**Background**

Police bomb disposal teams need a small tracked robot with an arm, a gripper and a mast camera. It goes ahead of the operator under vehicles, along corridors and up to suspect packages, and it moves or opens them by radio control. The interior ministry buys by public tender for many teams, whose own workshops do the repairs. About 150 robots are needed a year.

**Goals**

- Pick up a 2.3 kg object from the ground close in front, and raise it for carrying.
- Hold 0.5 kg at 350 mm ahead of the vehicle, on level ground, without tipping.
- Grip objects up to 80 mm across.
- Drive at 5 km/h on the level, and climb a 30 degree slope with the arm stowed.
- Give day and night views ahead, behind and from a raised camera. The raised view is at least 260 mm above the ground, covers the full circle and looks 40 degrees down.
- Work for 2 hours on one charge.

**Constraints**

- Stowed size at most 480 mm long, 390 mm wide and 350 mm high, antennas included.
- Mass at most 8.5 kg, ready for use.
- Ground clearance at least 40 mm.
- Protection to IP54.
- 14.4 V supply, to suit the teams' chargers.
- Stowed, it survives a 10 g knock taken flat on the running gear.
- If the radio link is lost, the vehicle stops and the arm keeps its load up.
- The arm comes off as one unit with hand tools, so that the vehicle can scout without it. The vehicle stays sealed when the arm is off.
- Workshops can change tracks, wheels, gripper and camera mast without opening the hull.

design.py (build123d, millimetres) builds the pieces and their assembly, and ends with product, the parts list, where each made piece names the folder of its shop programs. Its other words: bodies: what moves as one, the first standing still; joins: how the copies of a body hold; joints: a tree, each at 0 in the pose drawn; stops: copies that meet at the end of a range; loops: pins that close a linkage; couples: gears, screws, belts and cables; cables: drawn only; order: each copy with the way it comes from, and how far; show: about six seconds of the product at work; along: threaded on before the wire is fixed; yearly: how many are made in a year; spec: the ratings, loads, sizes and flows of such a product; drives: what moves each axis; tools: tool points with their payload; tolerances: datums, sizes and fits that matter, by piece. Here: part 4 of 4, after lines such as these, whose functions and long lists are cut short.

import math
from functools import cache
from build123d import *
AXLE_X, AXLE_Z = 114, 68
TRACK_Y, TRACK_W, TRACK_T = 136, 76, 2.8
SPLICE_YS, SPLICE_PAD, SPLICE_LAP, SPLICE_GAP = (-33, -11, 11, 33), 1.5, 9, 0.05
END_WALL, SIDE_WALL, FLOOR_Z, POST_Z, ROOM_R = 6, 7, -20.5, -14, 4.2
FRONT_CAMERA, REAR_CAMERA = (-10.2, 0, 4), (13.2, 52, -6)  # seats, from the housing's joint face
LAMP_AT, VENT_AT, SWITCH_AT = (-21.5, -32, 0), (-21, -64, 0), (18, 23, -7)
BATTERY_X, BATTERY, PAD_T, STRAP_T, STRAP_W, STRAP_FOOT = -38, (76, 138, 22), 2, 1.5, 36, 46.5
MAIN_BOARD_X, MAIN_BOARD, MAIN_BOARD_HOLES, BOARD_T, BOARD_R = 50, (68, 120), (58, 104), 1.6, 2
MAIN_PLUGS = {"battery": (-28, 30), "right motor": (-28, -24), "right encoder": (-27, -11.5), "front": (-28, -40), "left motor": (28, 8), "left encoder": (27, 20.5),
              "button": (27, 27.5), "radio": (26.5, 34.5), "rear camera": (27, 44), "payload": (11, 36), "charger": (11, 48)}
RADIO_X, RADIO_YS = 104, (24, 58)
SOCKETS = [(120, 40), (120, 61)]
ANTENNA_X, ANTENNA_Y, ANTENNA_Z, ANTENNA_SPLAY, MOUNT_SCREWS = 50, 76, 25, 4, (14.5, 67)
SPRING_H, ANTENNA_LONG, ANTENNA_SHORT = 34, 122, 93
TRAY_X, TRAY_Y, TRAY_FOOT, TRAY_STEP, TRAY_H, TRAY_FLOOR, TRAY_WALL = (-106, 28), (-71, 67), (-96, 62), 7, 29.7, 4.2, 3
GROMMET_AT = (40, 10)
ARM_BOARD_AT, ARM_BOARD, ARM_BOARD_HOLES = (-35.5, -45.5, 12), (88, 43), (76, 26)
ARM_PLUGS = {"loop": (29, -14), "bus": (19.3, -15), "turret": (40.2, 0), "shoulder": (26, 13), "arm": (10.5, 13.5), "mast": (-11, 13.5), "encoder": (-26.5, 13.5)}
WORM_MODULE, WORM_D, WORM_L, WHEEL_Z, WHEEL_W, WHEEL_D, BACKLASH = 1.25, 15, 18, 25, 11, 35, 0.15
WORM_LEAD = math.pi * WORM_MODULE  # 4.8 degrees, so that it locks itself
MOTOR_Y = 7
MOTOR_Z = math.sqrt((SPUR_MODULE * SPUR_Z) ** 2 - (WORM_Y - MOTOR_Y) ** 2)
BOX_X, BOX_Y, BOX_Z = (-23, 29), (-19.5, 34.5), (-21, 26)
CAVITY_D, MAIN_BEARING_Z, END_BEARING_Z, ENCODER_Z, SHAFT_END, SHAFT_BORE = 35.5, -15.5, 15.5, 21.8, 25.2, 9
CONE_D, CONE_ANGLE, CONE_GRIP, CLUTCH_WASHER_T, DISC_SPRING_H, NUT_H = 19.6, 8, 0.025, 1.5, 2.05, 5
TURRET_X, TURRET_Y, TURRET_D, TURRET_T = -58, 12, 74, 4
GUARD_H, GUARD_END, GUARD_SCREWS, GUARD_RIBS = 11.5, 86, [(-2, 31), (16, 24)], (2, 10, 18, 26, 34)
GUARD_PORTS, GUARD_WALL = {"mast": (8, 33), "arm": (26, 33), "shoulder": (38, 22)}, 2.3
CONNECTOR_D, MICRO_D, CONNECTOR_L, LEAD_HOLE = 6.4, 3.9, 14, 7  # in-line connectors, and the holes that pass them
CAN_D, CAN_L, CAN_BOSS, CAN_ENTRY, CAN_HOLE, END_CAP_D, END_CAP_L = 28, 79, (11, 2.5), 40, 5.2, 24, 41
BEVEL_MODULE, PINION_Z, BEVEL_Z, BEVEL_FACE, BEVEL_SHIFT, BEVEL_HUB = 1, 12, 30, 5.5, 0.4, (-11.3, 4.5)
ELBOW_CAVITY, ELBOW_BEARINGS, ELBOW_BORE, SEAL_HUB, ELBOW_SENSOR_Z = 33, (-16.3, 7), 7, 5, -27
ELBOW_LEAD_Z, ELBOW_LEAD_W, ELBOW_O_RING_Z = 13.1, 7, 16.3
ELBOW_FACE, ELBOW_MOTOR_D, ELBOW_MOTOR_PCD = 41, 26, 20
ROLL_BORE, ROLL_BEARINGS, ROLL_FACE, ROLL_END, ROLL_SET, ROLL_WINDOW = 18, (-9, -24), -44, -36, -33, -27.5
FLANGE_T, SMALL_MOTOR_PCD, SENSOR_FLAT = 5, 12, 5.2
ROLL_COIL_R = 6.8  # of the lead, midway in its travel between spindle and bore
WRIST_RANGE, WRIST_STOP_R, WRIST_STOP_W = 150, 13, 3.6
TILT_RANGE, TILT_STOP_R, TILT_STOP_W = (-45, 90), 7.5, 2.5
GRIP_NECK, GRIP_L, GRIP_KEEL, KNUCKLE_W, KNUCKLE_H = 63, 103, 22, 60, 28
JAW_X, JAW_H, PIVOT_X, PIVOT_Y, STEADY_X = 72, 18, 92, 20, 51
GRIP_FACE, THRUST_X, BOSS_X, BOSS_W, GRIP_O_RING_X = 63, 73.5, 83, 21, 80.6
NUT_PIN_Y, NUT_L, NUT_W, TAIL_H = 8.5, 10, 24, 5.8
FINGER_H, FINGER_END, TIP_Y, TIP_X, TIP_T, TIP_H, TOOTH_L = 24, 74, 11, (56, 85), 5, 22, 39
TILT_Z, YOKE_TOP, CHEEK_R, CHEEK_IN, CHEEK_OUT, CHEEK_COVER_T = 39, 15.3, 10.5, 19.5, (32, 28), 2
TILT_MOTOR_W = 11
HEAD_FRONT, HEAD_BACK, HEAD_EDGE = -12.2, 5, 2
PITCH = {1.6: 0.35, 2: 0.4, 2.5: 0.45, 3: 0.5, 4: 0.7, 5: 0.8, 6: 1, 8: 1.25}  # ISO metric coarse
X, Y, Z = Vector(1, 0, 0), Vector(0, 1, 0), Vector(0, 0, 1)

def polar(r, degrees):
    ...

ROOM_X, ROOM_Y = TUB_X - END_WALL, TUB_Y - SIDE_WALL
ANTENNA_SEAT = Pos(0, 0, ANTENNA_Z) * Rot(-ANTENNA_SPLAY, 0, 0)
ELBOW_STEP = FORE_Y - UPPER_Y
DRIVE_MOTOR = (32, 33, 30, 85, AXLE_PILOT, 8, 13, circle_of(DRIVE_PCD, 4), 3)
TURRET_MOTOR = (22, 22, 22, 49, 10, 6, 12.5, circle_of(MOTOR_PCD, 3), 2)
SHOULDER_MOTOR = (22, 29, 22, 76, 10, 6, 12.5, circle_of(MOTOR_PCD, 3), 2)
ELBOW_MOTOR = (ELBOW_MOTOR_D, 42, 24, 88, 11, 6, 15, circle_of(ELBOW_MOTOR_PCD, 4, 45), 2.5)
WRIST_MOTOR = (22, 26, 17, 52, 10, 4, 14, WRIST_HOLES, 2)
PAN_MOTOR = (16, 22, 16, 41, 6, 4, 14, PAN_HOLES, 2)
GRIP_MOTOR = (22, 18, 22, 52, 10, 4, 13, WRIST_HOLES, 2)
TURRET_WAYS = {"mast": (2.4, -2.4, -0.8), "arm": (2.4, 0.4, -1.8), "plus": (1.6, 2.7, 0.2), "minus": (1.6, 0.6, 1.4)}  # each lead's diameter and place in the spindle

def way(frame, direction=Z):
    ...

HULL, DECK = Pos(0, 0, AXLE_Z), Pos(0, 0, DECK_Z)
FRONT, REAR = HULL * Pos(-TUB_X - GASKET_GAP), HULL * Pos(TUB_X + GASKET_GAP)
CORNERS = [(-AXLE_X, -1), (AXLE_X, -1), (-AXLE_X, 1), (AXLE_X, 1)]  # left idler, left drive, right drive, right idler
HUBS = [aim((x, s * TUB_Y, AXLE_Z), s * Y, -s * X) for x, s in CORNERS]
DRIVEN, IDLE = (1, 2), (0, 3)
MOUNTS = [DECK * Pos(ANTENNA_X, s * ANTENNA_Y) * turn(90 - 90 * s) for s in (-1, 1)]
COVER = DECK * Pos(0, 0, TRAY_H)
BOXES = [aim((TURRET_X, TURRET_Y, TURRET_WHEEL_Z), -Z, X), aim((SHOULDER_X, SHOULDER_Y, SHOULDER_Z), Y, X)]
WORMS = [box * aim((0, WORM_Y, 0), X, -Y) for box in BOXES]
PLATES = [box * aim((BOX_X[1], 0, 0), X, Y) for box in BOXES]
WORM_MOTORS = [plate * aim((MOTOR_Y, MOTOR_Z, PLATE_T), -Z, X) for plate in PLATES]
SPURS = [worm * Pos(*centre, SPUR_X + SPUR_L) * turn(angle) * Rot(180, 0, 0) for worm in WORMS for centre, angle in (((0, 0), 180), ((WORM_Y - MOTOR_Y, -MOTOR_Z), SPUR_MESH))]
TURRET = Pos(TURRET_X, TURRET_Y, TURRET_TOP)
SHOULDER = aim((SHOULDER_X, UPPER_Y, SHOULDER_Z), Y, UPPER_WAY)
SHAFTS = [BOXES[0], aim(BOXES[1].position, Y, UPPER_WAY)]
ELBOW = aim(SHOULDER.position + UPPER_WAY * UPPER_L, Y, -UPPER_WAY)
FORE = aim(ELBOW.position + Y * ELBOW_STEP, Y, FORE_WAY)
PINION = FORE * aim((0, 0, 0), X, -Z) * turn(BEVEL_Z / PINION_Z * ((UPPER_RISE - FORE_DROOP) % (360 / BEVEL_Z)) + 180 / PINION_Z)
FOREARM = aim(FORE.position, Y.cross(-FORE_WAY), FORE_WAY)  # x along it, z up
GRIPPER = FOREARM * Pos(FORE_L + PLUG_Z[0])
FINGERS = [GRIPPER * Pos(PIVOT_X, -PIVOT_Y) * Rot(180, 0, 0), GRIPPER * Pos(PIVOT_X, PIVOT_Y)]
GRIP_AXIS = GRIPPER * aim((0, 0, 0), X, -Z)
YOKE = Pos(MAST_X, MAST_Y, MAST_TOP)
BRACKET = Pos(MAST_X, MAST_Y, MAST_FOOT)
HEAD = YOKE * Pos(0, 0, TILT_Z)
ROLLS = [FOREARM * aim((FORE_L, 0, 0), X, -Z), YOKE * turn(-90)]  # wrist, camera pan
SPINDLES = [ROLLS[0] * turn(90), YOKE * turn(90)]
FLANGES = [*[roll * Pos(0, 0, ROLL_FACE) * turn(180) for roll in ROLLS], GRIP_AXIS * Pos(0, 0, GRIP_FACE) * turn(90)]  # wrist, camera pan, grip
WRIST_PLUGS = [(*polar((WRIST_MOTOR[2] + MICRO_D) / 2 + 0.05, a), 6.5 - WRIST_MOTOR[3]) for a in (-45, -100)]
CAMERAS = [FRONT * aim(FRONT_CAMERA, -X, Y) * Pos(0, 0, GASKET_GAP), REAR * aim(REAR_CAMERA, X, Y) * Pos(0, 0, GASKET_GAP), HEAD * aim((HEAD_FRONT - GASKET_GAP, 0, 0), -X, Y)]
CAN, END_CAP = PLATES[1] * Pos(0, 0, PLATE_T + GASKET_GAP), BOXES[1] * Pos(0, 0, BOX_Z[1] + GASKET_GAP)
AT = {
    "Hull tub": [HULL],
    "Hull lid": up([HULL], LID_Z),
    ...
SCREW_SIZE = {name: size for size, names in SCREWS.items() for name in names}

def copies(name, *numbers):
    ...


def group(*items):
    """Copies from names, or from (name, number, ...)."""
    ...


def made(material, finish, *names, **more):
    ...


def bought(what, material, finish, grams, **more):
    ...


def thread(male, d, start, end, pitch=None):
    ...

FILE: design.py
def gearmotor(name, what, sizes, grams):
    holes = [thread(False, sizes[8], (x, y, 0), (x, y, -2 * sizes[8])) for x, y in sizes[7]]
    return {name: bought(what, "steel", "dark grey steel", grams, threads=holes), name + " shaft": bought(what, "steel", "steel", round(0.006 * sizes[5] ** 2 * (sizes[6] + 8), 1))}


TAN, TRACK_TAN, BLACK_NYLON = "#bba888 paint", "#d2bf9b plastic", "#1b1b1e plastic"
ALU, ALU_7075, STAINLESS = "aluminium 6061-T6", "aluminium 7075-T6", "stainless steel 303"
BEVEL_SET = "straight bevel gear pair, module 1, 12 and 30 teeth, case-hardened to 60 HRC, shank and bores ground to order"
ENCODER = "absolute magnetic ring encoder 28 x 12, 12 bit, 5 V, pulse-width output"
ELBOW_ENCODER = "absolute magnetic ring encoder 26 x 17.5, axial gap, 12 bit, 5 V, pulse-width output"
ROLL_SENSOR = "absolute magnetic angle sensor 15 mm for a 4 mm D shaft, 10 bit, 5 V, pulse-width output"
WORM_BEARING = "angular contact ball bearing 707 AC, 7 x 19 x 6, 25 degrees, C0 0.95 kN"
THRUST_BEARING = "thrust ball bearing F8-16M, 8 x 16 x 5, C0 4.9 kN"
AXLE_BEARING = "deep groove ball bearing 6800, 10 x 19 x 5, C0 0.84 kN"
TILT = "micro worm gear motor 12 V 1 W with encoder, 10 rpm, 0.2 N m"

PIECES = {
    **made(ALU, TAN, "Hull tub", "Hull lid", "Drive housing", "Idler housing", "Hull bezel"),
    **made("PA12", TAN, "Front housing", "Rear housing", "Side pod"),
    **made("silicone", "#4a463f rubber", "Lid gasket", "Front gasket", "Rear gasket", "Bezel gasket", "Head gasket", "Can gasket", "Cap gasket"),
    **made("rubber NBR", "black rubber", "Grip pad", "Forearm rest"),
    **made("foam", "black foam", "Battery pad", "Cover gasket", "Turret gasket", "Hatch gasket"),
    **made("TPU", TRACK_TAN, "Track"),
    **made("PA6", BLACK_NYLON, "Sprocket wheel"),
    **made("PA12", BLACK_NYLON, "Antenna mount", "Base cover", "Cable guard", "Motor can", "End cap", "Yoke", "Cheek cover", "Cheek cap"),
    **made(ALU, "aluminium", "Motor clamp", "Bearing spacer", "Bearing cover", "Elbow flange", "Motor flange", "Wrist flange"),
    **made("aluminium 5052-H32", "aluminium", "Battery strap"),
    **made(ALU, "black anodised", "Base tray", "Front strip", "Gearbox housing", "Motor plate", "Shoulder barrel", "Upper barrel", "Fore barrel", "Upper tube", "Fore tube", "Elbow cover",
           "Wrist housing", "Gripper body", "Finger", "Finger tip", "Mast bracket", "Mast", "Hatch", "Dust plate", "Vent ring"),
    **made(ALU_7075, "black anodised", "Turret spindle", "Shoulder shaft", "Roll spindle", "Worm retainer"),
    **made(ALU_7075, "#c9c5c4 anodised", "Elbow shaft"),
    **made(ALU, "#c9c5c4 anodised", "Camera head", "Head bezel"),
    **made(STAINLESS, "stainless steel", "Axle", "Trunnion"),
    **made("stainless steel 304", "stainless steel", "Clutch washer", "Ballast"),
    **made(STAINLESS, "stainless steel", "Grip screw", threads=[thread(True, 6, BOSS_X + 0.5, GRIP_L - 1.5)]),
    **made("phosphor bronze", "bronze", "Grip nut", threads=[thread(False, 6, (-NUT_L / 2, 0, 0), (NUT_L / 2, 0, 0))]),
    **made("alloy steel 42CrMo4", "steel", "Worm", "Spur gear"),
    **made("FR4", "green", "Main board", "Arm board"),
    **{name: {"bought": size, "finish": "stainless steel"} for name, size in SCREW_SIZE.items()},
    **{f"Bearing {size} {ring}": {"bought": f"BEARING {size}"} for size in (6801, 6802, 6804) for ring in ("outer", "inner")},
    **{f"Bearing 6800 {ring}": bought(AXLE_BEARING, "bearing steel 100Cr6", "steel", grams) for ring, grams in (("outer", 3.5), ("inner", 1.5))},
    **{f"Bearing 707 {ring}": bought(WORM_BEARING, "bearing steel 100Cr6", "steel", grams) for ring, grams in (("outer", 5.5), ("inner", 2))},
    **{name: bought(THRUST_BEARING, "bearing steel 100Cr6", "steel", 2) for name in ("Thrust bearing", "Thrust bearing ring")},
    "Needle bearing": bought("drawn cup needle roller bearing HK1010, 10 x 14 x 10, C0 5.1 kN", "bearing steel 100Cr6", "steel", 4.1),
    **{name: {"bought": SCREW_SIZE[name], "finish": "blackened stainless steel"} for name in ("Splice screw", "Elbow stud")},
    "Spindle set screw": {"bought": SCREW_SIZE["Spindle set screw"], "finish": "blackened steel"},  # hardened, class 45H: it carries the wrist's torque
    "Splice nut": {"bought": "ISO10511 M4", "finish": "stainless steel"},
    "Antenna nut": {"bought": "ISO4035 M8", "finish": "stainless steel"},
    "Wheel washer": {"bought": "ISO7089 M8", "finish": "blackened stainless steel"},
    **{name: {"bought": "ISO7089 M4", "finish": "stainless steel"} for name in ("Payload washer", "Bracket washer")},
    "Base dowel": {"bought": "ISO2338 4x10", "finish": "stainless steel"},

    "Nut pin": {"bought": "ISO2338 3x16", "finish": "stainless steel"},
    "Finger pin": {"bought": "ISO2338 5x32", "finish": "stainless steel"},
    **{name: {"bought": "ISO2338 3x8", "finish": "stainless steel"} for name in ("Gearbox dowel", "Arm dowel")},
    "Tube pin": {"bought": "ISO2338 3x6", "finish": "blackened stainless steel"},
    "Stop pin": {"bought": "ISO2338 2x8", "finish": "stainless steel"},
    **{name: {"bought": f"ORING {size}"} for name, size in (("Elbow O-ring", "31x1"), ("Roll O-ring", "16x1.5"), ("Grip O-ring", "6x1"), ("Trunnion O-ring", "6x1"), ("Tilt O-ring", "3x1"))},
    **gearmotor("Drive motor", "planetary gear motor 32 mm, 14.4 V 60 W, 28:1, 2 N m at 230 rpm and 5 A, 270 rpm free, Hall encoder, keyed shaft", DRIVE_MOTOR, 340),
    **gearmotor("Turret motor", "planetary gear motor 22 mm, 12 V 12 W, 103:1, 105 rpm, 0.7 N m", TURRET_MOTOR, 85),
    **gearmotor("Shoulder motor", "planetary gear motor 22 mm, 12 V 27 W, 138:1, 85 rpm, 2.2 N m, reinforced output bearings", SHOULDER_MOTOR, 155),
    **gearmotor("Elbow motor", "planetary gear motor 26 mm, 12 V 9 W, 913:1, 10.5 rpm, 5 N m, with holding brake, shaft with two flats", ELBOW_MOTOR, 215),
    **gearmotor("Wrist motor", "planetary gear motor 22 mm, 12 V 3 W, 590:1, 12 rpm, 1.1 N m", WRIST_MOTOR, 80),
    **gearmotor("Pan motor", "planetary gear motor 16 mm, 12 V 2 W, 406:1, 15 rpm, 0.4 N m", PAN_MOTOR, 42),
    **gearmotor("Grip motor", "planetary gear motor 22 mm, 12 V 10 W, 44:1, 170 rpm, 0.4 N m", GRIP_MOTOR, 95),
    "Tilt motor": bought(TILT, "steel", "steel", 15),
    "Tilt motor shaft": bought(TILT, "steel", "steel", 1),
    "Bevel gear": bought(BEVEL_SET, "case-hardening steel 16MnCr5", "steel", 24),
    "Bevel pinion": bought(BEVEL_SET, "case-hardening steel 16MnCr5", "steel", 15),
    "Worm wheel": bought("throated worm wheel, module 1.25, 25 teeth, for a single-start 15 mm worm, aluminium bronze CuAl10Ni, bore finished to order", "bronze", "bronze", 46),
    "Tolerance ring": bought("tolerance ring 15 x 12 for a 13.5 groove, slips at 16 to 20 N m", "stainless spring steel 301", "stainless steel", 1.5, flexible=True),
    "Snap ring": bought("flat snap ring SW 15, groove 14.4 x 1.1", "spring steel", "blackened spring steel", 0.6, flexible=True),
    "Worm shim": bought("shim ring DIN 988, 13 x 19 x 0.5, chosen to take up the play", "steel", "steel", 0.6),
    "Pinion washer": bought("sintered bronze thrust washer 6.5 x 14 x 1", "bronze", "bronze", 0.9),
    "Grip washer": bought("sintered bronze thrust washer 8 x 16 x 1", "bronze", "bronze", 1.1),
    "Payload sleeve": bought("compression limiter 4.3 x 7 x 3.5, stainless", "stainless steel 304", "stainless steel", 0.7),
    "Encoder": bought(ENCODER, "PBT-GF30", "black plastic", 3),
    "Encoder ring": bought(ENCODER, "steel", "dark grey steel", 2),
    "Elbow encoder": bought(ELBOW_ENCODER, "PBT-GF30", "black plastic", 1.3),
    "Elbow encoder ring": bought(ELBOW_ENCODER, "steel", "dark grey steel", 0.8),
    "Roll sensor": bought(ROLL_SENSOR, "PBT-GF30", "black plastic", 0.6),
    "Roll sensor hub": bought(ROLL_SENSOR, "steel", "dark grey steel", 0.5),
    "Circlip 10": bought("shaft circlip DIN 471 10 x 1, groove 9.6 x 1.1", "spring steel", "blackened spring steel", 0.43, flexible=True),
    "Circlip 12": bought("shaft circlip DIN 471 12 x 1, groove 11.5 x 1.1", "spring steel", "blackened spring steel", 0.5, flexible=True),
    "Wheel clip": bought("R-clip 1.6 mm, for 6 to 8 mm pin, DIN11024, stainless A2", "stainless spring steel 301", "stainless steel", 1.3, flexible=True),
    "Disc spring": bought("disc spring DIN 2093 A, 31.5 x 16.3 x 1.75, 2.45 high unloaded, 3000 N at 2.05", "spring steel 51CrV4", "phosphated, dark grey", 7.8),
    "Clutch nut": bought("slotted lock nut DIN 981 KM2, M15 x 1", "steel", "steel", 10, threads=[thread(False, 15, 0, NUT_H, 1)]),
    "Axle seal": bought("rotary shaft seal 10 x 19 x 4, NBR", "rubber NBR", "black rubber", 1.5),
    "Gearbox seal": bought("rotary shaft seal 22 x 32 x 4, NBR", "rubber NBR", "black rubber", 2.5),
    "Elbow seal": bought("rotary shaft seal 22 x 28 x 4, NBR", "rubber NBR", "black rubber", 1.8),
    "Head bush": bought("plain polymer bush 8 x 10 x 4", "acetal (POM)", "black plastic", 0.2),
    "Ring pin": bought("ball detent pin 4 x 15 with ring, stainless", "stainless steel 304", "stainless steel", 3),
    "Camera": bought("day and night board camera with six infrared emitters, 6 to 24 V, 1.5 W", "ABS", "#15202e plastic", 10),
    "Camera window": bought("hard-coated window 15.8 x 1", "PC", "clear", 0.3),
    "Lamp": bought("sealed LED lamp 11 mm, 10 to 24 V, 1 W", "PC", "#d8d4d6 plastic", 3),
    "Microphone": bought("electret microphone 9.7 x 4.5, 3 V", "aluminium", "aluminium", 0.7),
    "Vent membrane": bought("waterproof acoustic vent 22 mm", "fabric", "black fabric", 0.1),
    "Power button": bought("sealed piezo push button 12 mm, latching, 24 V 1 A", "stainless steel 304", "stainless steel", 8, threads=[thread(True, 12, 0, -12, 0.75)]),
    "Button nut": bought("panel nut M12 x 0.75", "brass", "nickel", 1.1, threads=[thread(False, 12, 0, 3, 0.75)]),
    "Socket": bought("circular connector M12 Y hybrid, panel, 30 V, 4 pins of 6 A and 4 screened signal pins", "brass", "dark grey nickel", 18, threads=[thread(True, 16, 0, -8, 1.5), thread(False, 12, 7, -1, 1)]),
    "Arm plug": bought("circular cable plug M12 Y hybrid, 4 pins of 6 A and 4 signal pins, overmoulded", "TPU", "black plastic", 12, threads=[thread(True, 12, 0, -7, 1)]),
    "Socket cap": bought("sealing cap M12 for the charging socket", "PA6", "black plastic", 1.5, threads=[thread(True, 12, 0, -6, 1)]),
    "Antenna spring": bought("sprung coaxial antenna base, 50 ohm, M8 studs", "stainless steel 304", "stainless steel", 32, threads=[thread(True, 8, 0, -13), thread(True, 8, SPRING_H, SPRING_H + 7)]),
    "Video antenna": bought("sleeve dipole antenna 2.4 GHz, 50 ohm", "TPU", "black plastic", 24, threads=[thread(False, 8, 0, 8)]),
    "Data antenna": bought("sleeve dipole antenna 900 MHz, 50 ohm", "TPU", "black plastic", 30, threads=[thread(False, 8, 0, 8)]),
    "Battery": bought("lithium-ion battery pack 4S2P, 14.4 V 6 Ah, 30 A, with protection board and thermistor", "ABS", "#2455a4 plastic", 440),
    "Radio": bought("data and video radio module, 7 to 24 V, 5 W", "aluminium", "aluminium", 35),
    "Breather": bought("breather vent M6, stainless", "stainless steel 304", "stainless steel", 3, threads=[thread(True, 6, 0, -6)]),
    "Grommet": bought("rubber grommet with strain relief, 6 mm cable, 10 mm hole", "rubber EPDM", "black rubber", 1.5),
    "Lead grommet": bought("sealing grommet, 1.2 mm cable, 4.5 mm hole, 2 mm panel", "rubber EPDM", "black rubber", 0.1),
    "Lead bung": bought("slit sealing insert, 2.4 mm cable, 7 mm hole", "rubber EPDM", "black rubber", 0.2),
    "Can bung": bought("slit sealing insert, two 1.6 mm cores, 5.2 mm hole", "rubber EPDM", "black rubber", 0.1),
    "Turret bung": bought("slit sealing insert, four cables, 9 mm hole", "rubber EPDM", "black rubber", 0.3),
    "Lead clip": bought("self-adhesive flat cable clip 16 x 8", "PA6", "black plastic", 0.4),
    "Lead connector": bought("sealed in-line micro circular connector pair, 6.4 mm, 16 pins, 1.5 A a pin", "stainless steel 303", "dark grey stainless steel", 2),
    "Micro connector": bought("sealed in-line nano circular connector pair, 3.9 mm, 11 pins, 1 A a pin", "stainless steel 303", "dark grey stainless steel", 0.7),
    "Mast lever": bought("lever screw M4 x 10, stainless", "stainless steel 304", "grey stainless steel", 6, threads=[thread(True, 4, 0, -10)]),
}


def wheel_body(k):
    motor = [("Drive motor shaft", DRIVEN.index(k - 1) + 1)] if k - 1 in DRIVEN else []
    return group(*[(name, k) for name in ("Axle", "Circlip 10", "Sprocket wheel", "Wheel washer", "Wheel clip")], ("Bearing 6800 inner", 2 * k - 1, 2 * k), *motor)


def span(name, k, size):
    """The kth set of so many copies."""
    return (name, *range(size * (k - 1) + 1, size * k + 1))


def gearbox_fixed(k):
    return group(*[(name, k) for name in ("Gearbox housing", "Gearbox seal", "Bearing 6804 outer", "Bearing 6801 outer", "Worm shim", "Worm retainer", "Motor plate", "Bearing cover", "Cover screw", "Encoder")],
                 span("Bearing 707 outer", k, 2), span("Retainer screw", k, 2), span("Worm motor screw", k, 3))


def gearbox_output(k):
    return group(*[(name, k) for name in ("Bearing 6804 inner", "Bearing 6801 inner", "Circlip 12", "Worm wheel", "Clutch washer", "Disc spring", "Clutch nut", "Encoder ring")])


def roll_fixed(k):
    return group(span("Bearing 6800 outer", k + 4, 2), ("Bearing spacer", k + 4), ("Roll sensor", k))


def roll_turning(k):
    return group(span("Bearing 6800 inner", k + 4, 2), ("Circlip 10", k + 4), ("Micro connector", k + 1), *[(name, k) for name in ("Roll spindle", "Roll O-ring", "Spindle set screw", "Roll sensor hub")])


WHEELS, GEARBOXES = ("left idler", "left drive", "right drive", "right idler"), ("turret", "shoulder")
BODIES = {
    "hull": ["Hull tub-1"],
    **{name: wheel_body(k) for k, name in enumerate(WHEELS, 1)},
    "turret": gearbox_output(1) + gearbox_fixed(2) + roll_fixed(2) + group(
        "Turret spindle", "Turret bung", "Foot screw", "Forearm rest", "Shoulder motor", "Can gasket", "Motor can", "Can bung", "Can screw", "Cap gasket", "End cap", "End cap screw", "Lead bung", "Dust plate", "Dust screw",
        "Cable guard", "Guard screw", "Lead connector", ("Micro connector", 1), "Mast bracket", "Bracket washer", "Bracket screw", "Mast", "Mast lever", "Mast foot screw", "Mast screw",
        "Motor flange", ("Small motor screw", 7, 8), "Pan motor"),
    **{f"{name} worm": group(("Worm", k), span("Bearing 707 inner", k, 2), ("Spur gear", 2 * k - 1), ("Gear set screw", 2 * k - 1)) for k, name in enumerate(GEARBOXES, 1)},
    **{f"{name} motor": group(f"{name.title()} motor shaft", ("Spur gear", 2 * k), ("Gear set screw", 2 * k)) for k, name in enumerate(GEARBOXES, 1)},
    "upper arm": gearbox_output(2) + group("Shoulder shaft", "Shoulder barrel", "Barrel screw", "Arm dowel", "Upper tube", "Tube pin", "Upper barrel", "Elbow shaft", "Elbow plug", "Elbow stud", "Elbow seal", "Elbow encoder",
                                           "Tolerance ring", "Bevel gear", "Snap ring", "Bearing 6802 inner", ("Bearing 6801 inner", 3)),
    "forearm": roll_fixed(1) + group("Fore barrel", "Elbow encoder ring", "Elbow cover", "Elbow O-ring", "Elbow cover screw", "Bearing 6802 outer", ("Bearing 6801 outer", 3), "Elbow flange", "Needle bearing", "Pinion washer",
                                     "Elbow motor", "Elbow motor screw", span("Flange set screw", 1, 4), "Fore tube", "Wrist housing", "Wrist screw", ("Stop pin", 1), ("Wrist flange", 1), span("Small motor screw", 1, 3),
                                     "Wrist motor", ("Micro connector", 4, 5)),
    "elbow motor": group("Elbow motor shaft", "Bevel pinion"),
    "gripper": roll_turning(1) + group("Wrist motor shaft", "Gripper body", "Gripper screw", ("Wrist flange", 2), span("Small motor screw", 2, 3), ("Flange set screw", 5, 6), "Steady screw", "Grip motor",
                                       "Grip washer", "Thrust bearing", "Finger pin"),
    "grip screw": group("Grip motor shaft", "Grip screw", ("Spindle set screw", 3), "Thrust bearing ring", "Grip O-ring"),
    "grip nut": group("Grip nut", "Nut pin"),
    **{f"{side} finger": group(*[(name, k) for name in ("Finger", "Finger tip", "Grip pad", "Tip screw", "Ring pin")]) for k, side in enumerate(("left", "right"), 1)},
    "yoke": roll_turning(2) + group("Pan motor shaft", "Yoke", "Yoke screw", "Collar screw", "Tilt motor", "Cheek cover", "Cheek cap", "Cheek screw", "Trunnion", "Trunnion O-ring", "Tilt O-ring", ("Stop pin", 2)),
    "camera": group("Tilt motor shaft", "Camera head", "Head bush", "Head gasket", "Head bezel", "Head screw", ("Camera", 3), ("Camera window", 3)),
}


def joined(how, name, *others):
    """Joins the copies of name, in turn, to the others."""
    return [[a, b, how] for a, b in zip(copies(name), group(*others))]


def twice(*items):
    return [(copy.rpartition("-")[0], copy.rpartition("-")[2]) for copy in group(*items) for _ in range(2)]


HOUSINGS = [("Idler housing", 1), "Drive housing", ("Idler housing", 2)]
JOINS = [
    *joined("press", "Bearing 6800 inner", *twice("Axle", "Roll spindle")),
    *joined("press", "Bearing 6801 outer", "Bearing cover"),
    *joined("press", "Bearing 6801 inner", "Turret spindle", "Shoulder shaft", "Elbow shaft"),
    *joined("press", "Bearing 6802 outer", "Fore barrel"),
    *joined("press", "Bearing 6802 inner", "Elbow shaft"),
    *joined("press", "Bearing 6804 outer", "Gearbox housing"),
    ["Bearing 6804 inner-2", "Shoulder shaft-1", "press"],
    *joined("press", "Bearing 707 inner", *twice("Worm")),
    *joined("press", "Needle bearing", *twice("Elbow flange")),
    *joined("press", "Worm wheel", "Turret spindle", "Shoulder shaft"),  # a taper fit that the disc spring draws tight, and that slips under a knock
    *[["Tolerance ring-1", other, "press"] for other in group("Elbow shaft", "Bevel gear")],
    *joined("glue", "Bevel pinion", "Elbow motor shaft"),  # retaining compound takes up the play on the flats
    *joined("glue", "Flange set screw", *twice("Elbow flange", "Wrist flange")),  # thread locker, as a peg has nothing to tighten against
    *joined("press", "Axle seal", *HOUSINGS),
    *joined("press", "Gearbox seal", "Gearbox housing"),
    *joined("press", "Elbow seal", "Upper barrel"),
    *joined("press", "Lead bung", "End cap", "Mast"),
    *joined("press", "Can bung", "Motor can"),
    *joined("press", "Turret bung", "Turret spindle"),
    *joined("glue", "Payload sleeve", *["Base cover"] * 4),
    *joined("press", "Gearbox dowel", *twice(("Gearbox housing", 1))),
    *joined("press", "Arm dowel", *twice("Shoulder barrel", "Upper barrel")),
    *joined("press", "Arm dowel", *twice("Shoulder shaft", "Elbow shaft")),
    *joined("press", "Tube pin", "Shoulder barrel", "Upper barrel"),
    ["Stop pin-1", "Wrist housing-1", "press"],
    ["Stop pin-2", "Yoke-1", "glue"],
    *joined("glue", "Lead clip", ("Gearbox housing", 1)),
    *joined("glue", "Lead connector", *twice("Cable guard")),
    *joined("glue", "Micro connector", "Cable guard", "Roll spindle", *twice("Wrist motor")),  # by its socket half
    *joined("glue", "Elbow encoder", "Upper barrel"),
    *joined("glue", "Elbow encoder ring", "Fore barrel"),
    *joined("glue", "Roll sensor", ("Wrist flange", 1), "Motor flange"),
    *joined("glue", "Encoder ring", "Turret spindle", "Shoulder shaft"),
    *joined("press", "Base dowel", *twice("Hull lid")),
    *joined("press", "Nut pin", *twice("Grip nut")),
    *joined("press", "Finger pin", *twice("Gripper body")),
    *joined("press", "Trunnion", "Yoke"),
    *joined("press", "Head bush", "Camera head"),
    *joined("glue", "Encoder", "Bearing cover"),
    *joined("glue", "Camera", "Hull bezel", "Head bezel"),
    *joined("glue", "Camera window", "Hull bezel", "Head bezel"),
    *joined("glue", "Battery pad", "Hull tub"),
    *joined("glue", "Grip pad", "Finger tip"),
    *joined("glue", "Forearm rest", ("Gearbox housing", 2)),
    *joined("glue", "Lamp", "Front housing"),
    *joined("glue", "Microphone", "Front housing"),
    *joined("clamp", "Motor clamp", "Drive motor"),
    *joined("snap", "Grommet", "Base cover"),
    *joined("snap", "Lead grommet", *twice("Hull lid")),
    *joined("snap", "Ring pin", "Finger tip"),
    *[[f"{tube}-1", f"{end}-1", "glue"] for tube, end in (("Upper tube", "Shoulder barrel"), ("Upper tube", "Upper barrel"), ("Fore tube", "Fore barrel"))],
]


def joint(name, on, moves, frame, axis=Z, kind="hinge", **more):
    return {"name": name, "type": kind, "on": on, "moves": moves, "at": tuple(frame.position), "axis": tuple(way(frame, axis)), **more}


CLEAR = {"shoulder": 45, "elbow": 70}  # the arm lifted off its stowed place
JOINTS = [
    *[joint(name, "hull", name, Pos(x, s * TRACK_Y, AXLE_Z), -Y) for name, (x, s) in zip(WHEELS, CORNERS)],
    joint("turret", "hull", "turret", TURRET, range=[-100, 100], after=CLEAR),
    joint("shoulder", "turret", "upper arm", SHAFTS[1], range=[-45, 135], after={"elbow": 130}),
    joint("elbow", "upper arm", "forearm", FORE, -Z, range=[0, 310]),
    joint("wrist", "forearm", "gripper", ROLLS[0], range=[-WRIST_RANGE, WRIST_RANGE], after={"elbow": 70}),
    joint("grip", "gripper", "grip nut", GRIPPER * Pos(PIVOT_X), X, "slide", range=[-3.5, 3.2], after={"elbow": 70}),
    *[joint(f"{side} finger", "gripper", f"{side} finger", finger) for side, finger in zip(("left", "right"), FINGERS)],
    joint("pan", "turret", "yoke", YOKE, range=[-180, 180]),  # a full turn on a coiled lead; no slip ring for an endless one
    joint("tilt", "yoke", "camera", HEAD, Y, range=list(TILT_RANGE)),
    *[joint(f"{name} worm", base, f"{name} worm", worm) for name, base, worm in zip(GEARBOXES, ("hull", "turret"), WORMS)],
    *[joint(f"{name} motor", base, f"{name} motor", spur, -Z) for name, base, spur in zip(GEARBOXES, ("hull", "turret"), SPURS[1::2])],
    joint("elbow motor", "forearm", "elbow motor", PINION * Pos(0, 0, ELBOW_FACE)),
    joint("grip screw", "gripper", "grip screw", GRIP_AXIS * Pos(0, 0, THRUST_X)),
]

COUPLES = [
    {"follows": "left idler", "drive": "left drive", "between": ["Sprocket wheel-1", "Sprocket wheel-2"], "belt": "Track-1"},
    {"follows": "right idler", "drive": "right drive", "between": ["Sprocket wheel-4", "Sprocket wheel-3"], "belt": "Track-2"},
    *[{"follows": f"{name} worm", "drive": name, "ratio": sign * WHEEL_Z, "between": [f"Worm-{k}", f"Worm wheel-{k}"]} for k, name, sign in ((1, "turret", -1), (2, "shoulder", 1))],
    *[{"follows": f"{name} motor", "drive": f"{name} worm", "ratio": -1, "between": [f"Spur gear-{2 * k}", f"Spur gear-{2 * k - 1}"]} for k, name in enumerate(GEARBOXES, 1)],
    {"follows": "elbow motor", "drive": "elbow", "ratio": BEVEL_Z / PINION_Z, "between": ["Bevel pinion-1", "Bevel gear-1"]},
    {"follows": "grip screw", "drive": "grip", "ratio": -360 / PITCH[6], "between": ["Grip screw-1", "Grip nut-1"]},
]


def drive(name, motor, rated, peak, speed, k=1, **more):
    return {"joint": name, "by": [f"{motor}-{k}", f"{motor} shaft-{k}"], "rated": rated, "peak": peak, "speed": speed, **more}


# The worms run in lithium complex grease with molybdenum disulphide: at a friction of 0.14 the shoulder's 15 N m ask 1.8 of its motor's 2.2.
DRIVES = [
    drive("left drive", "Drive motor", 2, 4, 1620),
    drive("right drive", "Drive motor", 2, 4, 1620, 2),
    drive("turret", "Turret motor", 5, 8, 25, brake=True),
    drive("shoulder", "Shoulder motor", 15, 19, 20, brake=True),
    drive("elbow", "Elbow motor", 12, 15, 25, brake=True),  # the case-hardened roots bear 590 MPa at 12 N m, and 980 when the tolerance ring slips at 20
    drive("wrist", "Wrist motor", 1.1, 1.4, 70),
    drive("grip", "Grip motor", 630, 800, 2.8, brake=True),
    drive("pan", "Pan motor", 0.4, 0.5, 90),
    drive("tilt", "Tilt motor", 0.2, 0.3, 60, brake=True),
]


def put(*items, by=Z, travel=120, **more):
    """A step of the assembly: the copies come from the direction by, in the first one's own frame."""
    names = group(*items)
    piece, _, k = names[0].rpartition("-")
    return {"put": names, "from": tuple(way(AT[piece][int(k) - 1], by)), "travel": travel, **more}


def one_by_one(*items, **more):
    return [put(tuple(copy.rsplit("-", 1)), **more) for copy in group(*items)]


def built(name, steps, frame, by=Z, travel=200, **more):
    """Steps that build a group aside, and bring it in."""
    return [{"group": name, "steps": steps}, {"put": ["@" + name], **(more if "path" in more else {"from": tuple(way(frame, by)), "travel": travel, **more})}]


def bearing(size, k, by=Z):
    return put((f"Bearing {size} outer", k), (f"Bearing {size} inner", k), by=by)


def motor(name, k=1, by=-Z):
    return put((name, k), (name + " shaft", k), by=by)


def axle_steps(k):
    """The bearings are pressed on the axle by their inner rings, and the whole slides into its housing and over the motor's key."""
    hub, n, driven = HUBS[k - 1], (1, 1, 2, 2)[k - 1], k - 1 in DRIVEN
    drive_steps = [*built(f"drive motor {n}", [motor("Drive motor", n), put(("Motor clamp", n))], hub, path=[tuple(way(hub) * -14), (0, 0, 80)]), put(span("Drive motor screw", n, 4)), put(("Clamp screw", n))]
    return [*(drive_steps if driven else []), put(("Drive housing" if driven else "Idler housing", n)), put(span("Housing screw", k, 4)),
            *built(f"axle {k}", [put(("Axle", k)), bearing(6800, 2 * k - 1), put(("Bearing spacer", k)), bearing(6800, 2 * k), put(("Circlip 10", k))], hub), put(("Spacer screw", k)), put(("Axle seal", k))]


def camera_steps(k, plate, seal):
    return built(f"camera {k}", [put(plate), put(("Camera window", k)), put(("Camera", k), by=-Z), put(seal, by=-Z)], CAMERAS[k - 1])


def housing_steps(k):
    return [put(("Gearbox housing", k)), bearing(6804, k, -Z), put(("Gearbox seal", k))]


def worm_steps(k):
    """The wheel is laid in the housing and the worm screwed in past it; then come the spur gears and the motor."""
    name, worm = GEARBOXES[k - 1], WORMS[k - 1]
    return [bearing(707, 2 * k), put(("Worm wheel", k)),
            *built(f"{name} worm", [put(("Worm", k)), bearing(707, 2 * k - 1, -Z)], worm, -Z, 60, lead=WORM_LEAD, at=tuple(worm.position)),
            put(("Worm shim", k), by=-Z), put(("Worm retainer", k)), put(span("Retainer screw", k, 2)), put(("Spur gear", 2 * k - 1), by=-Z), put(("Gear set screw", 2 * k - 1)),
            *built(f"{name} motor", [put(("Motor plate", k)), motor(f"{name.title()} motor"), put(span("Worm motor screw", k, 3)), put(("Spur gear", 2 * k)), put(("Gear set screw", 2 * k))], PLATES[k - 1])]


def clutch_steps(k):
    """With the shaft in, the nut is drawn up until the wheel slips at 22 N m."""
    return [*one_by_one(*[(name, k) for name in ("Clutch washer", "Disc spring", "Clutch nut", "Bearing cover", "Cover screw")]), bearing(6801, k),
            *one_by_one(*[(name, k) for name in ("Circlip 12", "Encoder", "Encoder ring")])]


def sensor(k):
    return put(("Roll sensor", k), ("Roll sensor hub", k))


def spindle_steps(k):
    return [put(("Roll spindle", k)), put(("Micro connector", k + 1)), put(("Roll O-ring", k), by=-Z), bearing(6800, 2 * k + 7, -Z), put(("Bearing spacer", k + 4), by=-Z), bearing(6800, 2 * k + 8, -Z), put(("Circlip 10", k + 4), by=-Z)]


GRIPPER_STEPS = [
    put("Gripper body"),
    *built("grip drive", [put(("Wrist flange", 2)), motor("Grip motor"), put(span("Small motor screw", 2, 3)), *one_by_one("Grip washer", "Grip screw", ("Spindle set screw", 3)),
                          put("Thrust bearing ring", "Thrust bearing"), put("Grip O-ring")], GRIP_AXIS, -Z), *one_by_one(("Flange set screw", 5, 6), "Steady screw"),
    *built("fingers", [put("Grip nut"), *one_by_one("Finger", by=Y), put("Nut pin")], GRIP_AXIS), put("Finger pin"),
    *[step for k, side in ((1, -Z), (2, Z)) for step in built(f"tip {k}", [put(("Finger tip", k)), put(("Grip pad", k), by=side)], GRIPPER, X)], *one_by_one("Tip screw", "Ring pin"),
]
WRIST_STEPS = [
    put("Wrist housing"), put(("Stop pin", 1)), *built("wrist spindle", spindle_steps(1), ROLLS[0]),
    *built("wrist motor", [put(("Wrist flange", 1)), motor("Wrist motor"), put(span("Small motor screw", 1, 3)), sensor(1), put(("Micro connector", 4, 5), by=-Z)], ROLLS[0], -Z),
    *one_by_one(("Flange set screw", 3, 4), ("Spindle set screw", 1)),
]
ARM_STEPS = [  # each barrel gets its shaft, and the lead is hooked through both, while its neck is still open
    *one_by_one("Upper barrel", "Elbow encoder", "Elbow seal"), put("Elbow shaft", by=-Z), put(("Barrel screw", 7, 8, 9, 10)), put(("Arm dowel", 3, 4), by=-Z), *one_by_one("Elbow plug", "Elbow stud"), put("Upper tube", by=-Z),
    *built("shoulder end", [put("Shoulder barrel"), put("Shoulder shaft", by=-Z), put(span("Barrel screw", 1, 6)), put(("Arm dowel", 1, 2), by=-Z)], SHOULDER, -X), put("Tube pin", by=-Z),
    *built("fore barrel", [put("Fore barrel"), bearing(6802, 1), put("Elbow encoder ring", by=-Z)], FORE),
    put("Tolerance ring"), put("Bevel gear", by=-Z), put("Snap ring"), bearing(6801, 3),
    *built("elbow cover", one_by_one("Elbow cover", "Elbow O-ring"), FORE), put("Elbow cover screw"),
    *built("elbow drive", [put("Elbow flange"), *one_by_one("Pinion washer", ("Needle bearing", 2, 1), by=-Z), motor("Elbow motor"), put("Elbow motor screw"), put("Bevel pinion", by=-Z)], FORE, X),
    put("Fore tube", travel=160), *one_by_one(("Flange set screw", 1, 2)),
    *built("wrist", WRIST_STEPS, ROLLS[0]), put("Wrist screw"),
]
YOKE_STEPS = [
    put("Yoke"),
    *built("camera head", [put("Camera head"), put("Head bush"), *camera_steps(3, "Head bezel", "Head gasket"), put("Head screw")], HEAD),
    *built("trunnion", [put("Trunnion"), put("Trunnion O-ring", by=-Z)], HEAD, Y), put(("Stop pin", 2)), put("Tilt O-ring", by=-Z), motor("Tilt motor"), put("Cheek cover", by=-Y), put(span("Cheek screw", 1, 4)), put("Cheek cap"), put(("Cheek screw", 5, 6)),
]
MAST_STEPS = [
    put("Mast"),
    *built("pan cartridge", [*spindle_steps(2), *built("pan motor", [put("Motor flange"), motor("Pan motor"), put(("Small motor screw", 7, 8)), sensor(2)], YOKE, -Z), put(("Spindle set screw", 2))], YOKE),
    *one_by_one("Mast screw", ("Lead bung", 2)), *built("yoke", YOKE_STEPS, YOKE), *one_by_one("Yoke screw", "Collar screw"),
]
TURRET_STEPS = [  # the shoulder's shaft is pressed in while the housing is empty, against a sleeve on the main bearing's inner ring
    *housing_steps(2), put("Dust plate"), put("Dust screw"), put("Forearm rest"), *built("arm", ARM_STEPS, BOXES[1], -Z),
    *worm_steps(2), *one_by_one("Can gasket", "Motor can", "Can bung"), put("Can screw"), *built("gripper", GRIPPER_STEPS, ROLLS[0]), put("Gripper screw"),
    *built("spindle", one_by_one("Turret spindle", "Turret bung", by=-Z), TURRET, -Z), put("Foot screw"), *clutch_steps(2),
    put("Cable guard", by=Y), put("Guard screw"),
    *built("end cap", [put("End cap"), put(("Lead bung", 1)), put("Cap gasket", by=-Z)], END_CAP, path=[(0, 2, 0), (0, 0, 90)]), put("End cap screw"), put("Lead connector", ("Micro connector", 1)),
    put("Mast bracket", by=-X), put("Bracket washer"), put("Bracket screw"), *built("mast", MAST_STEPS, YOKE), *one_by_one("Mast lever", "Mast foot screw"),
]
PAYLOAD_STEPS = [
    *housing_steps(1), *worm_steps(1), put("Plate screw"), put("Gearbox dowel"), put("Lead clip", by=Y), put("Turret gasket", by=-Z),
    *built("base cover", [put("Base cover"), put("Payload sleeve", by=-Z), put("Grommet")], COVER),
    *built("turret", TURRET_STEPS, TURRET), *clutch_steps(1),
    *built("tray", [put("Base tray"), put("Front strip", by=-Z), put("Strip screw"), put("Arm board"), put(span("Board screw", 2, 4)), put("Breather"), put("Accessory screw"), put("Cover gasket")], DECK, -Z), put("Gearbox screw"),
    *[{"put": [copy], "path": [(0, 0, 12), (0, -120, 0)]} for copy in group("Hatch gasket", "Hatch", "Hatch screw")],  # the leads are plugged in before the hatch shuts
]
LID_STEPS = [
    put("Hull lid"), put("Socket"), put(("Socket cap", 1)), put("Base dowel"), put("Lead grommet"),
    *[step for k in (1, 2) for step in built(f"antenna base {k}", one_by_one(("Antenna mount", k), ("Antenna spring", k), ("Antenna nut", k)), DECK)], put("Mount screw"),
]
# Every metal thread and every metal flange is set with medium locking sealant, and the cheek cover, cheek cap and tilting camera's lead with silicone; neither is drawn
ORDER = [
    put("Hull tub"), *[step for k in (2, 3, 1, 4) for step in axle_steps(k)],
    *one_by_one("Battery pad", "Battery", "Battery strap"), put("Strap screw"), put("Main board"), put(span("Board screw", 1, 4)), put("Radio"), put("Radio screw"),
    put("Front gasket", by=-Z),
    *built("front", [put("Front housing"), *camera_steps(1, ("Hull bezel", 1), ("Bezel gasket", 1)), put(span("Bezel screw", 1, 4)), *one_by_one("Lamp", "Microphone", "Vent membrane", "Vent ring"), put("Vent screw")], FRONT, -X),
    put(span("End screw", 1, 5)), put("Corner screw"), put("Rear gasket"),
    *built("rear", [put("Rear housing"), *camera_steps(2, ("Hull bezel", 2), ("Bezel gasket", 2)), put(span("Bezel screw", 2, 4)), put("Power button"), put("Button nut")], REAR, X), put(("End screw", 6, 7, 8, 9)),
    *one_by_one("Side pod", "Pod screw"),
    put("Lid gasket"), *built("lid", LID_STEPS, DECK), put("Lid screw"),  # the lid's four leads are plugged in before it is lowered
    put("Ballast"), put("Ballast screw"), put(("Socket cap", 2)),
    *one_by_one("Sprocket wheel", "Wheel washer"), *one_by_one("Wheel clip", by=-X, travel=90),
    *[{"put": [track], "in_place": "wound"} for track in copies("Track")],
    put("Splice screw"),
    *[{"put": [nut], "path": [tuple(way(place) * 6), (0, math.copysign(60, y), 0)]} for nut, place, y in zip(copies("Splice nut"), AT["Splice nut"], SPLICE_YS * 2)],
    *built("payload", PAYLOAD_STEPS, DECK, travel=300), put(("Payload washer", 2, 3)), {"put": ["Payload washer-4"], "path": [(0, 0, 23), (0, 120, 0)]}, put(("Payload screw", 2, 3, 4)),
    *[{"put": [copy], "path": [(0, 0, 44), (0, -120, 0)]} for copy in ("Payload washer-1", "Payload screw-1")],  # the turret is swung aside for a straight driver
    put("Arm plug"), *one_by_one("Video antenna", "Data antenna"),
]


def via(body, frame, *spots):
    return [(body, (frame * Pos(spot)).position) for spot in spots]


def lead(d, *legs, finish="black rubber"):
    """A cable along straight runs, bent round each corner."""
    route = [stop for leg in legs for stop in leg]
    ways = [(b - a).normalized() for (_, a), (_, b) in zip(route, route[1:])]
    cuts = [0, *[3.2 * d * math.tan(math.radians(a.get_angle(b)) / 2) for a, b in zip(ways, ways[1:])], 0]
    through = []
    for k, along in enumerate(ways):
        (first, a), (second, b) = route[k:k + 2]
        share = min(1, (b - a).length / (cuts[k] + cuts[k + 1] + 1e-6))
        a, b = a + along * cuts[k] * share, b - along * cuts[k + 1] * share
        through += [[body, tuple(spot), tuple(along)] for body, spot in [(first, a), (second, b)][:1 + ((b - a).length > 0.2 or k == len(ways) - 1)]]
    return {"d": d, "finish": finish, "through": through}


def to_main(plug, z, aside=0):
    x, y = MAIN_PLUGS[plug]
    return via("hull", HULL * Pos(MAIN_BOARD_X + x, y + aside), (0, 0, z), (0, 0, POST_Z + BOARD_T))


def to_arm_board(plug, z, aside=(0, 0)):
    return via("hull", DECK * Pos(ARM_BOARD_AT[:2]) * Pos(ARM_PLUGS[plug]) * Pos(aside), (0, 0, z), (0, 0, ARM_BOARD_AT[2] + BOARD_T))


def up_the_turret(name, lane, aside, plug):
    """From the arm board over the motor, through the clip, along the tray's groove and up the spindle."""
    (_, x, y), groove, z, clip = TURRET_WAYS[name], 2.5, 39 + aside, TURRET_Y - BOX_Y[0] + 2.5
    return (plug[::-1] + via("hull", DECK, (lane, -22, 25), (lane, -8, z), (lane, clip, z), (TURRET_X + aside, clip, z), (TURRET_X + aside, 51, z), (TURRET_X + aside, 51, groove), (TURRET_X + aside, TURRET_Y + 16, groove), (TURRET_X + x, TURRET_Y + y, groove))
            + via("turret", TURRET, (x, y, 7.5)))


def at_port(name, *heights, aside=0):
    """Points on the axis of a connector in the guard, counted from its lower end."""
    x, y = GUARD_PORTS[name]
    return via("turret", TURRET, *[(x + aside, y, GUARD_H - GUARD_WALL + z) for z in heights])


def at_wrist_plug(k, *heights):
    return via("forearm", FLANGES[0] * Pos(WRIST_PLUGS[k]), *[(0, 0, z) for z in heights])


def through_roll(fixed, turning, k):
    """Three times round the spindle, and up its bore to the connector. The coil gives half a turn and more each way."""
    wrap = (1080, 990)[k]
    return (via(fixed, FLANGES[k], *[(*polar(ROLL_COIL_R, -a), FLANGE_T + 4.5 + 6 * a / wrap) for a in range(45, wrap + 1, 45)])
            + via(turning, SPINDLES[k], (*polar(8.2, 45), ROLL_WINDOW), (8.6, -0.4, ROLL_WINDOW), (-0.3, 0, ROLL_WINDOW - 0.3), (0, 0, -CONNECTOR_L / 2)))


CORES = ((1, "red rubber"), (-1, "black rubber"))
MOTOR_END, FRONT_ROOM = DRIVE_MOTOR[3] - ROOM_Y, -ROOM_X + 6
# Supply: the 14.4 V pack (30 A, protected) feeds the main board through two 2.5 mm2 cores. Its rails:
#   auxiliary, 2 A, fused, switched by the rear button: radio, lamp, hull cameras, and the 5 V 1 A and 3.3 V logic;
#   drive, 25 A, and payload (the deck socket), 10 A, each fused and switched by a transistor that opens when the button is off,
#   the watchdog trips or the radio is lost. The bridges keep the 12 V motors to their voltage by pulse width.
# A lead of several cores is drawn as one cable, a flat one by its thickness; leads in the shafts wear a PTFE sleeve
# Main board: a bridge for each drive motor (two cores and a Hall encoder lead each), limited to 10 A by a shunt and comparator; with the
#   drive rail off, its lower transistors short the motors. One lead each goes to the front and rear cameras, lamp, microphone, button,
#   radio, charging socket and payload socket. A buffered 75 ohm switch picks the video. The radio reaches each antenna by a coaxial lead.
# Arm board, fed by the outside loop (power, CAN, video): seven current-limited bridges, 6.8 A in all, and a switch for the elbow's brake.
#   Turret motor: two cores. Turret encoder: 5 V and signal. Three leads rise through the spindle to connectors in the guard:
#   shoulder motor, two cores; mast lead (pan and tilt motors, pan sensor, tilt encoder, 5 V, camera supply fused at 0.5 A, video);
#   arm lead (elbow motor and brake, wrist and grip motors, 5 V, and a signal core each for the shoulder, elbow and wrist sensors).
# The gripper runs to its current limit either way, and the tilt homes on its stop; the other axes read their angles absolutely.
# The arm lead is threaded from the turret's end, its 3.9 mm plugs first; gripper, wrist, elbow motor, yoke and mast each unplug.
CABLES = [
    *[lead(2.4, via("hull", HULL, (BATTERY_X + BATTERY[0] / 2, 30 + 2.5 * s, -3)), to_main("battery", -3, 2.5 * s), finish=colour) for s, colour in CORES],
    *[lead(2, via("hull", HULL, (AXLE_X + 1.5 * s, MOTOR_END, 5 + 1.5 * s), (AXLE_X + 1.5 * s, 22.5 + 1.5 * s, 5 + 1.5 * s), (96, 21 + 1.5 * s, 4), (88, 8 + 2.5 * s, 4)), to_main("left motor", 4, 2.5 * s), finish=colour) for s, colour in CORES],
    *[lead(2, via("hull", HULL, (1.5 * s - AXLE_X, -MOTOR_END, 8), (1.5 * s - AXLE_X, -24 + 2.5 * s, 8)), to_main("right motor", 8, 2.5 * s), finish=colour) for s, colour in CORES],
    lead(2, via("hull", HULL, (AXLE_X - 6, MOTOR_END, 11), (AXLE_X - 6, 20, 11)), to_main("left encoder", 11)),
    lead(2, via("hull", HULL, (8 - AXLE_X, -MOTOR_END, 11), (8 - AXLE_X, -19, 11)), to_main("right encoder", 11)),
    lead(1.5, via("hull", FRONT, (-5, -13.5, 3), (-5, -36, 3)), via("hull", HULL, (FRONT_ROOM, -36, 4), (-95, -36, 8)), to_main("front", 8, 3)),
    lead(1.5, via("hull", FRONT, (LAMP_AT[0] + 10, LAMP_AT[1], 0)), via("hull", HULL, (FRONT_ROOM, LAMP_AT[1], 0), (-95, -40, 8)), to_main("front", 8)),
    lead(1.5, via("hull", FRONT, (VENT_AT[0] + 7.5, VENT_AT[1], 0)), via("hull", HULL, (FRONT_ROOM, VENT_AT[1], 0), (-95, -44, 8)), to_main("front", 8, -3)),
    lead(1.5, via("hull", REAR, (SWITCH_AT[0] - 16, *SWITCH_AT[1:])), via("hull", HULL, (ROOM_X - 2, *SWITCH_AT[1:]), (ROOM_X - 2, 28, 6)), to_main("button", 6)),
    lead(1.5, via("hull", REAR, (REAR_CAMERA[0] - 8, 46, REAR_CAMERA[2])), via("hull", HULL, (ROOM_X - 2, 46, REAR_CAMERA[2]), (ROOM_X - 2, 50, 6), (100, 46, 6)), to_main("rear camera", 6)),
    lead(2, via("hull", HULL, (RADIO_X - 8, MAIN_PLUGS["radio"][1], -5)), to_main("radio", -5)),
    *[lead(2.6, via("hull", DECK, (x, y, -12)), via("hull", HULL, (x, y, 3), (95, y + 2, 3)), to_main(plug, 3)) for (x, y), plug in zip(SOCKETS, ("payload", "charger"))],
    *[lead(1.2, via("hull", mount * ANTENNA_SEAT, (0, 0, -13), (0, 0, -18.5)), via("hull", mount, (0, MOUNT_SCREWS[1] - ANTENNA_Y, 4), (0, MOUNT_SCREWS[1] - ANTENNA_Y, -11)), via("hull", HULL, (88, y, 13), (RADIO_X + 6, y, 13), (RADIO_X + 6, y, POST_Z + 12)))
      for mount, y in zip(MOUNTS, (32, 53))],
    lead(0.8, via("hull", DECK, (SOCKETS[1][0] + 7.5, SOCKETS[1][1], 8.5), (140, 58, 8.5)), via("hull", REAR, (12, 20, 28), (26, 14, 10), (26, 13, -3), (SWITCH_AT[0], 13, -3)), finish="dark grey stainless steel"),  # the cap's lanyard
    lead(6, via("hull", DECK, (*SOCKETS[0], 23), (*SOCKETS[0], 44), (100, 40, 74), (60, 42, 80), (60, 40, TRAY_H + GROMMET_AT[1])), via("hull", COVER, (0, *GROMMET_AT), (0, 0, 10), (0, -24, -8), (0, -36, -8))),
    *[lead(1.5, via("hull", COVER, (1.2 * s, -36, -8), (1.2 * s, -41, -8)), via("hull", DECK, (1.75 * s - 6.5, -48, 19)), to_arm_board("loop", 16, (1.75 * s, 6))[:1], to_arm_board("loop", 16, (1.75 * s, 0))[1:], finish=colour) for s, colour in CORES],
    lead(1.5, via("hull", COVER, (0, -36, -6.5), (0, -43, -6.5)), to_arm_board("bus", 27)),
    *[lead(1.5, via("hull", WORM_MOTORS[0], (10.9, 2 * s, 8 - TURRET_MOTOR[3]), (22, 2 * s, 8 - TURRET_MOTOR[3])), via("hull", DECK, (15.5 + s, -27, 25), (15.5 + s, -45.5 - s, 25)), to_arm_board("turret", 25, (0, -s)), finish=colour) for s, colour in CORES],
    lead(1, via("hull", BOXES[0], (5.2, -11, ENCODER_Z + 3.5), (5.2, -11, 28.2), (5.2, -34, 28.2)), via("hull", DECK, (-50, 46, 14), (-22, 44, 14), (-23, 22, 35), (-23, -12, 35), (-23, -26, 22)), to_arm_board("encoder", 22)),
    *[lead(1.6, up_the_turret(name, -10 + 1.3 * s, 3 + s, to_arm_board("shoulder", 26, (1.3 * s, 0))), via("turret", TURRET, (4 + s, 12.5 - s, 5), (GUARD_PORTS["shoulder"][0] + s, 13 - s, 2)), at_port("shoulder", -7, 0, aside=s), finish=colour)
      for (s, colour), name in zip(CORES, ("plus", "minus"))],
    *[lead(1.6, at_port("shoulder", CONNECTOR_L, 44 + s, aside=0.8 * s), via("turret", CAN * Pos(MOTOR_Y, MOTOR_Z + 1.1 * s, CAN_ENTRY), (-26 - s, 0, 0), (-SHOULDER_MOTOR[2] / 2, 0, 0)), finish=colour) for s, colour in CORES],
    lead(2.4, up_the_turret("arm", -15, -0.8, to_arm_board("arm", 25)), via("turret", TURRET, (0.4, 18, 6), (GUARD_PORTS["arm"][0], 17, 1.3)), at_port("arm", -7.9, 0)),
    lead(2.4, at_port("arm", CONNECTOR_L, 39), via("turret", BOXES[1], (0, -30, 62), (0, -16, 82), (0, 0, 82), (0, 0, 40))),
    lead(1, via("turret", BOXES[1], (0, 0, 40), (-11, 0, 33), (-11, 0, ENCODER_Z + 3.5))),
    lead(1.2, via("turret", BOXES[1], (0, 0, 40), (0, 0, 30)), via("upper arm", SHOULDER, (0, 0, 0)), via("upper arm", ELBOW, (0, 0, 0)),
         via("forearm", FORE, (0, 0, ELBOW_LEAD_Z + 0.6), (ELBOW_FACE + 70, 0, ELBOW_LEAD_Z + 0.65)), via("forearm", FLANGES[0], (*polar(13.5, -60), -57)), at_wrist_plug(0, -4, 0)),

    lead(1, via("upper arm", ELBOW, (0, 11, ELBOW_STEP + ELBOW_SENSOR_Z), (0, 11, 0), (9, 7, 0), (14, 0, 0))),
    lead(0.9, via("forearm", FOREARM, (ELBOW_FACE + ELBOW_MOTOR[3], 10.3, -1.8)), at_wrist_plug(1, 0)),
    lead(0.9, at_wrist_plug(1, CONNECTOR_L, CONNECTOR_L + 4), via("forearm", FLANGES[0], (*polar(11, -72), -27.5), (*polar(13.5, -72), -57))),
    lead(0.9, at_wrist_plug(0, CONNECTOR_L, CONNECTOR_L + 4), via("forearm", FLANGES[0], (*polar(11.5, -15), -27.5), (*polar(11.5, -15), -36), (*polar(WRIST_MOTOR[2] / 2, -15), -42))),
    lead(0.9, at_wrist_plug(0, CONNECTOR_L, CONNECTOR_L + 1), via("forearm", FLANGES[0], (*polar(12.8, -40), -27), (12.8, 0, -8), (11.5, 0, FLANGE_T + 1), (8.4, 0, FLANGE_T + 4.5)), through_roll("forearm", "gripper", 0)),
    lead(1.2, via("gripper", SPINDLES[0], (0, 0, CONNECTOR_L / 2)), via("gripper", FLANGES[2], (0, 0, -GRIP_MOTOR[3]))),
    lead(2.4, up_the_turret("mast", -19, -3.8, to_arm_board("mast", 25)), via("turret", TURRET, (-2.4, 16, 5), (GUARD_PORTS["mast"][0], 23, 1.3)), at_port("mast", -7.9, 0)),
    lead(2.4, at_port("mast", CONNECTOR_L, CONNECTOR_L + 8), via("turret", TURRET, (GUARD_PORTS["mast"][0], 50, 31), (GUARD_PORTS["mast"][0], 50, 10)), via("turret", BRACKET, (26, 9, -0.5), (16, 2, -10), (0, 0, -10)), via("turret", FLANGES[1], (0, 0, -PAN_MOTOR[3]))),
    lead(0.9, via("turret", FLANGES[1], (0, 0, -2 - PAN_MOTOR[3]), (8.5, 0, -2 - PAN_MOTOR[3]), (8.5, 0, FLANGE_T + 3.5)), through_roll("turret", "yoke", 1)),
    lead(1.2, via("yoke", YOKE, (0, -0.7, CONNECTOR_L / 2), (0, -0.7, 12), (0, TILT_MOTOR_W - 0.5 - CHEEK_OUT[0], 12.4))),
    lead(1.2, via("yoke", YOKE, (0, 0.7, CONNECTOR_L / 2), (0, 0.7, 12), (0, CHEEK_OUT[1] - 5, 12), (0, CHEEK_OUT[1] - 5, TILT_Z - 7.8), (0, CHEEK_OUT[1] + 5, TILT_Z - 7.8), (0, CHEEK_OUT[1] + 5, TILT_Z)),
         via("camera", HEAD, (0, 0, 0), (HEAD_FRONT + 8, 0, 0))),
]

GRIP_POINT = GRIPPER * Pos(PIVOT_X + TIP_X[1] - 6)
product = {
    "name": "Small tracked EOD robot with manipulator arm",
    "yearly": 150,
    "pieces": PIECES,
    "bodies": BODIES,
    "joins": JOINS,
    "joints": JOINTS,
    "couples": COUPLES,
    "loops": [{"between": [f"{side} finger", "grip nut"], "type": "slot", "at": tuple((GRIPPER * Pos(PIVOT_X, s * NUT_PIN_Y)).position), "axis": tuple(way(GRIPPER)), "along": (0, 1, 0)} for side, s in (("left", -1), ("right", 1))],
    "drives": DRIVES,
    "stops": [*[{"joint": "wrist", "at": s * WRIST_RANGE, "between": ["Gripper body-1", "Stop pin-1"]} for s in (-1, 1)], *[{"joint": "tilt", "at": a, "between": ["Camera head-1", "Stop pin-2"]} for a in TILT_RANGE]],
    "tools": [{"on": "Gripper body-1", "at": tuple(GRIP_POINT.position), "payload_kg": 2.3}],  # close in: 220 ahead of the front axle; with the arm straight out the hull tips at about 1.0 kg
    "cables": CABLES,
    "order": ORDER,
    "tolerances": {"together": [["Shoulder barrel", "Shoulder shaft"], ["Upper barrel", "Elbow shaft"]]},  # each shaft is screwed to its barrel while the dowel holes are reamed, and they stay a pair
    "show": [
        {"move": {"left drive": 360, "right drive": 360, "pan": 40}, "seconds": 1.2},
        {"move": {"elbow": 130, "shoulder": 45, "pan": 0, "grip": 3.2}, "seconds": 1.2},
        {"move": {"elbow": 302, "shoulder": 80, "turret": 10, "tilt": -25}, "seconds": 1.5},
        {"move": {"grip": -2.5}, "seconds": 0.5},
        {"move": {"elbow": 290, "shoulder": 115, "turret": -45, "wrist": 90, "tilt": 25}, "seconds": 1.6},
    ],
    "spec": {"grams": 7300,
             "volts": 14.4, "run_hours": 2, "ip": 54,
             "loads": [{"on": "Gripper body-1", "newtons": 23, "way": (0, 0, -1), "at": tuple(GRIP_POINT.position)}, {"joint": "shoulder", "newton_metres": 19}, {"joint": "elbow", "newton_metres": 15}]},
}
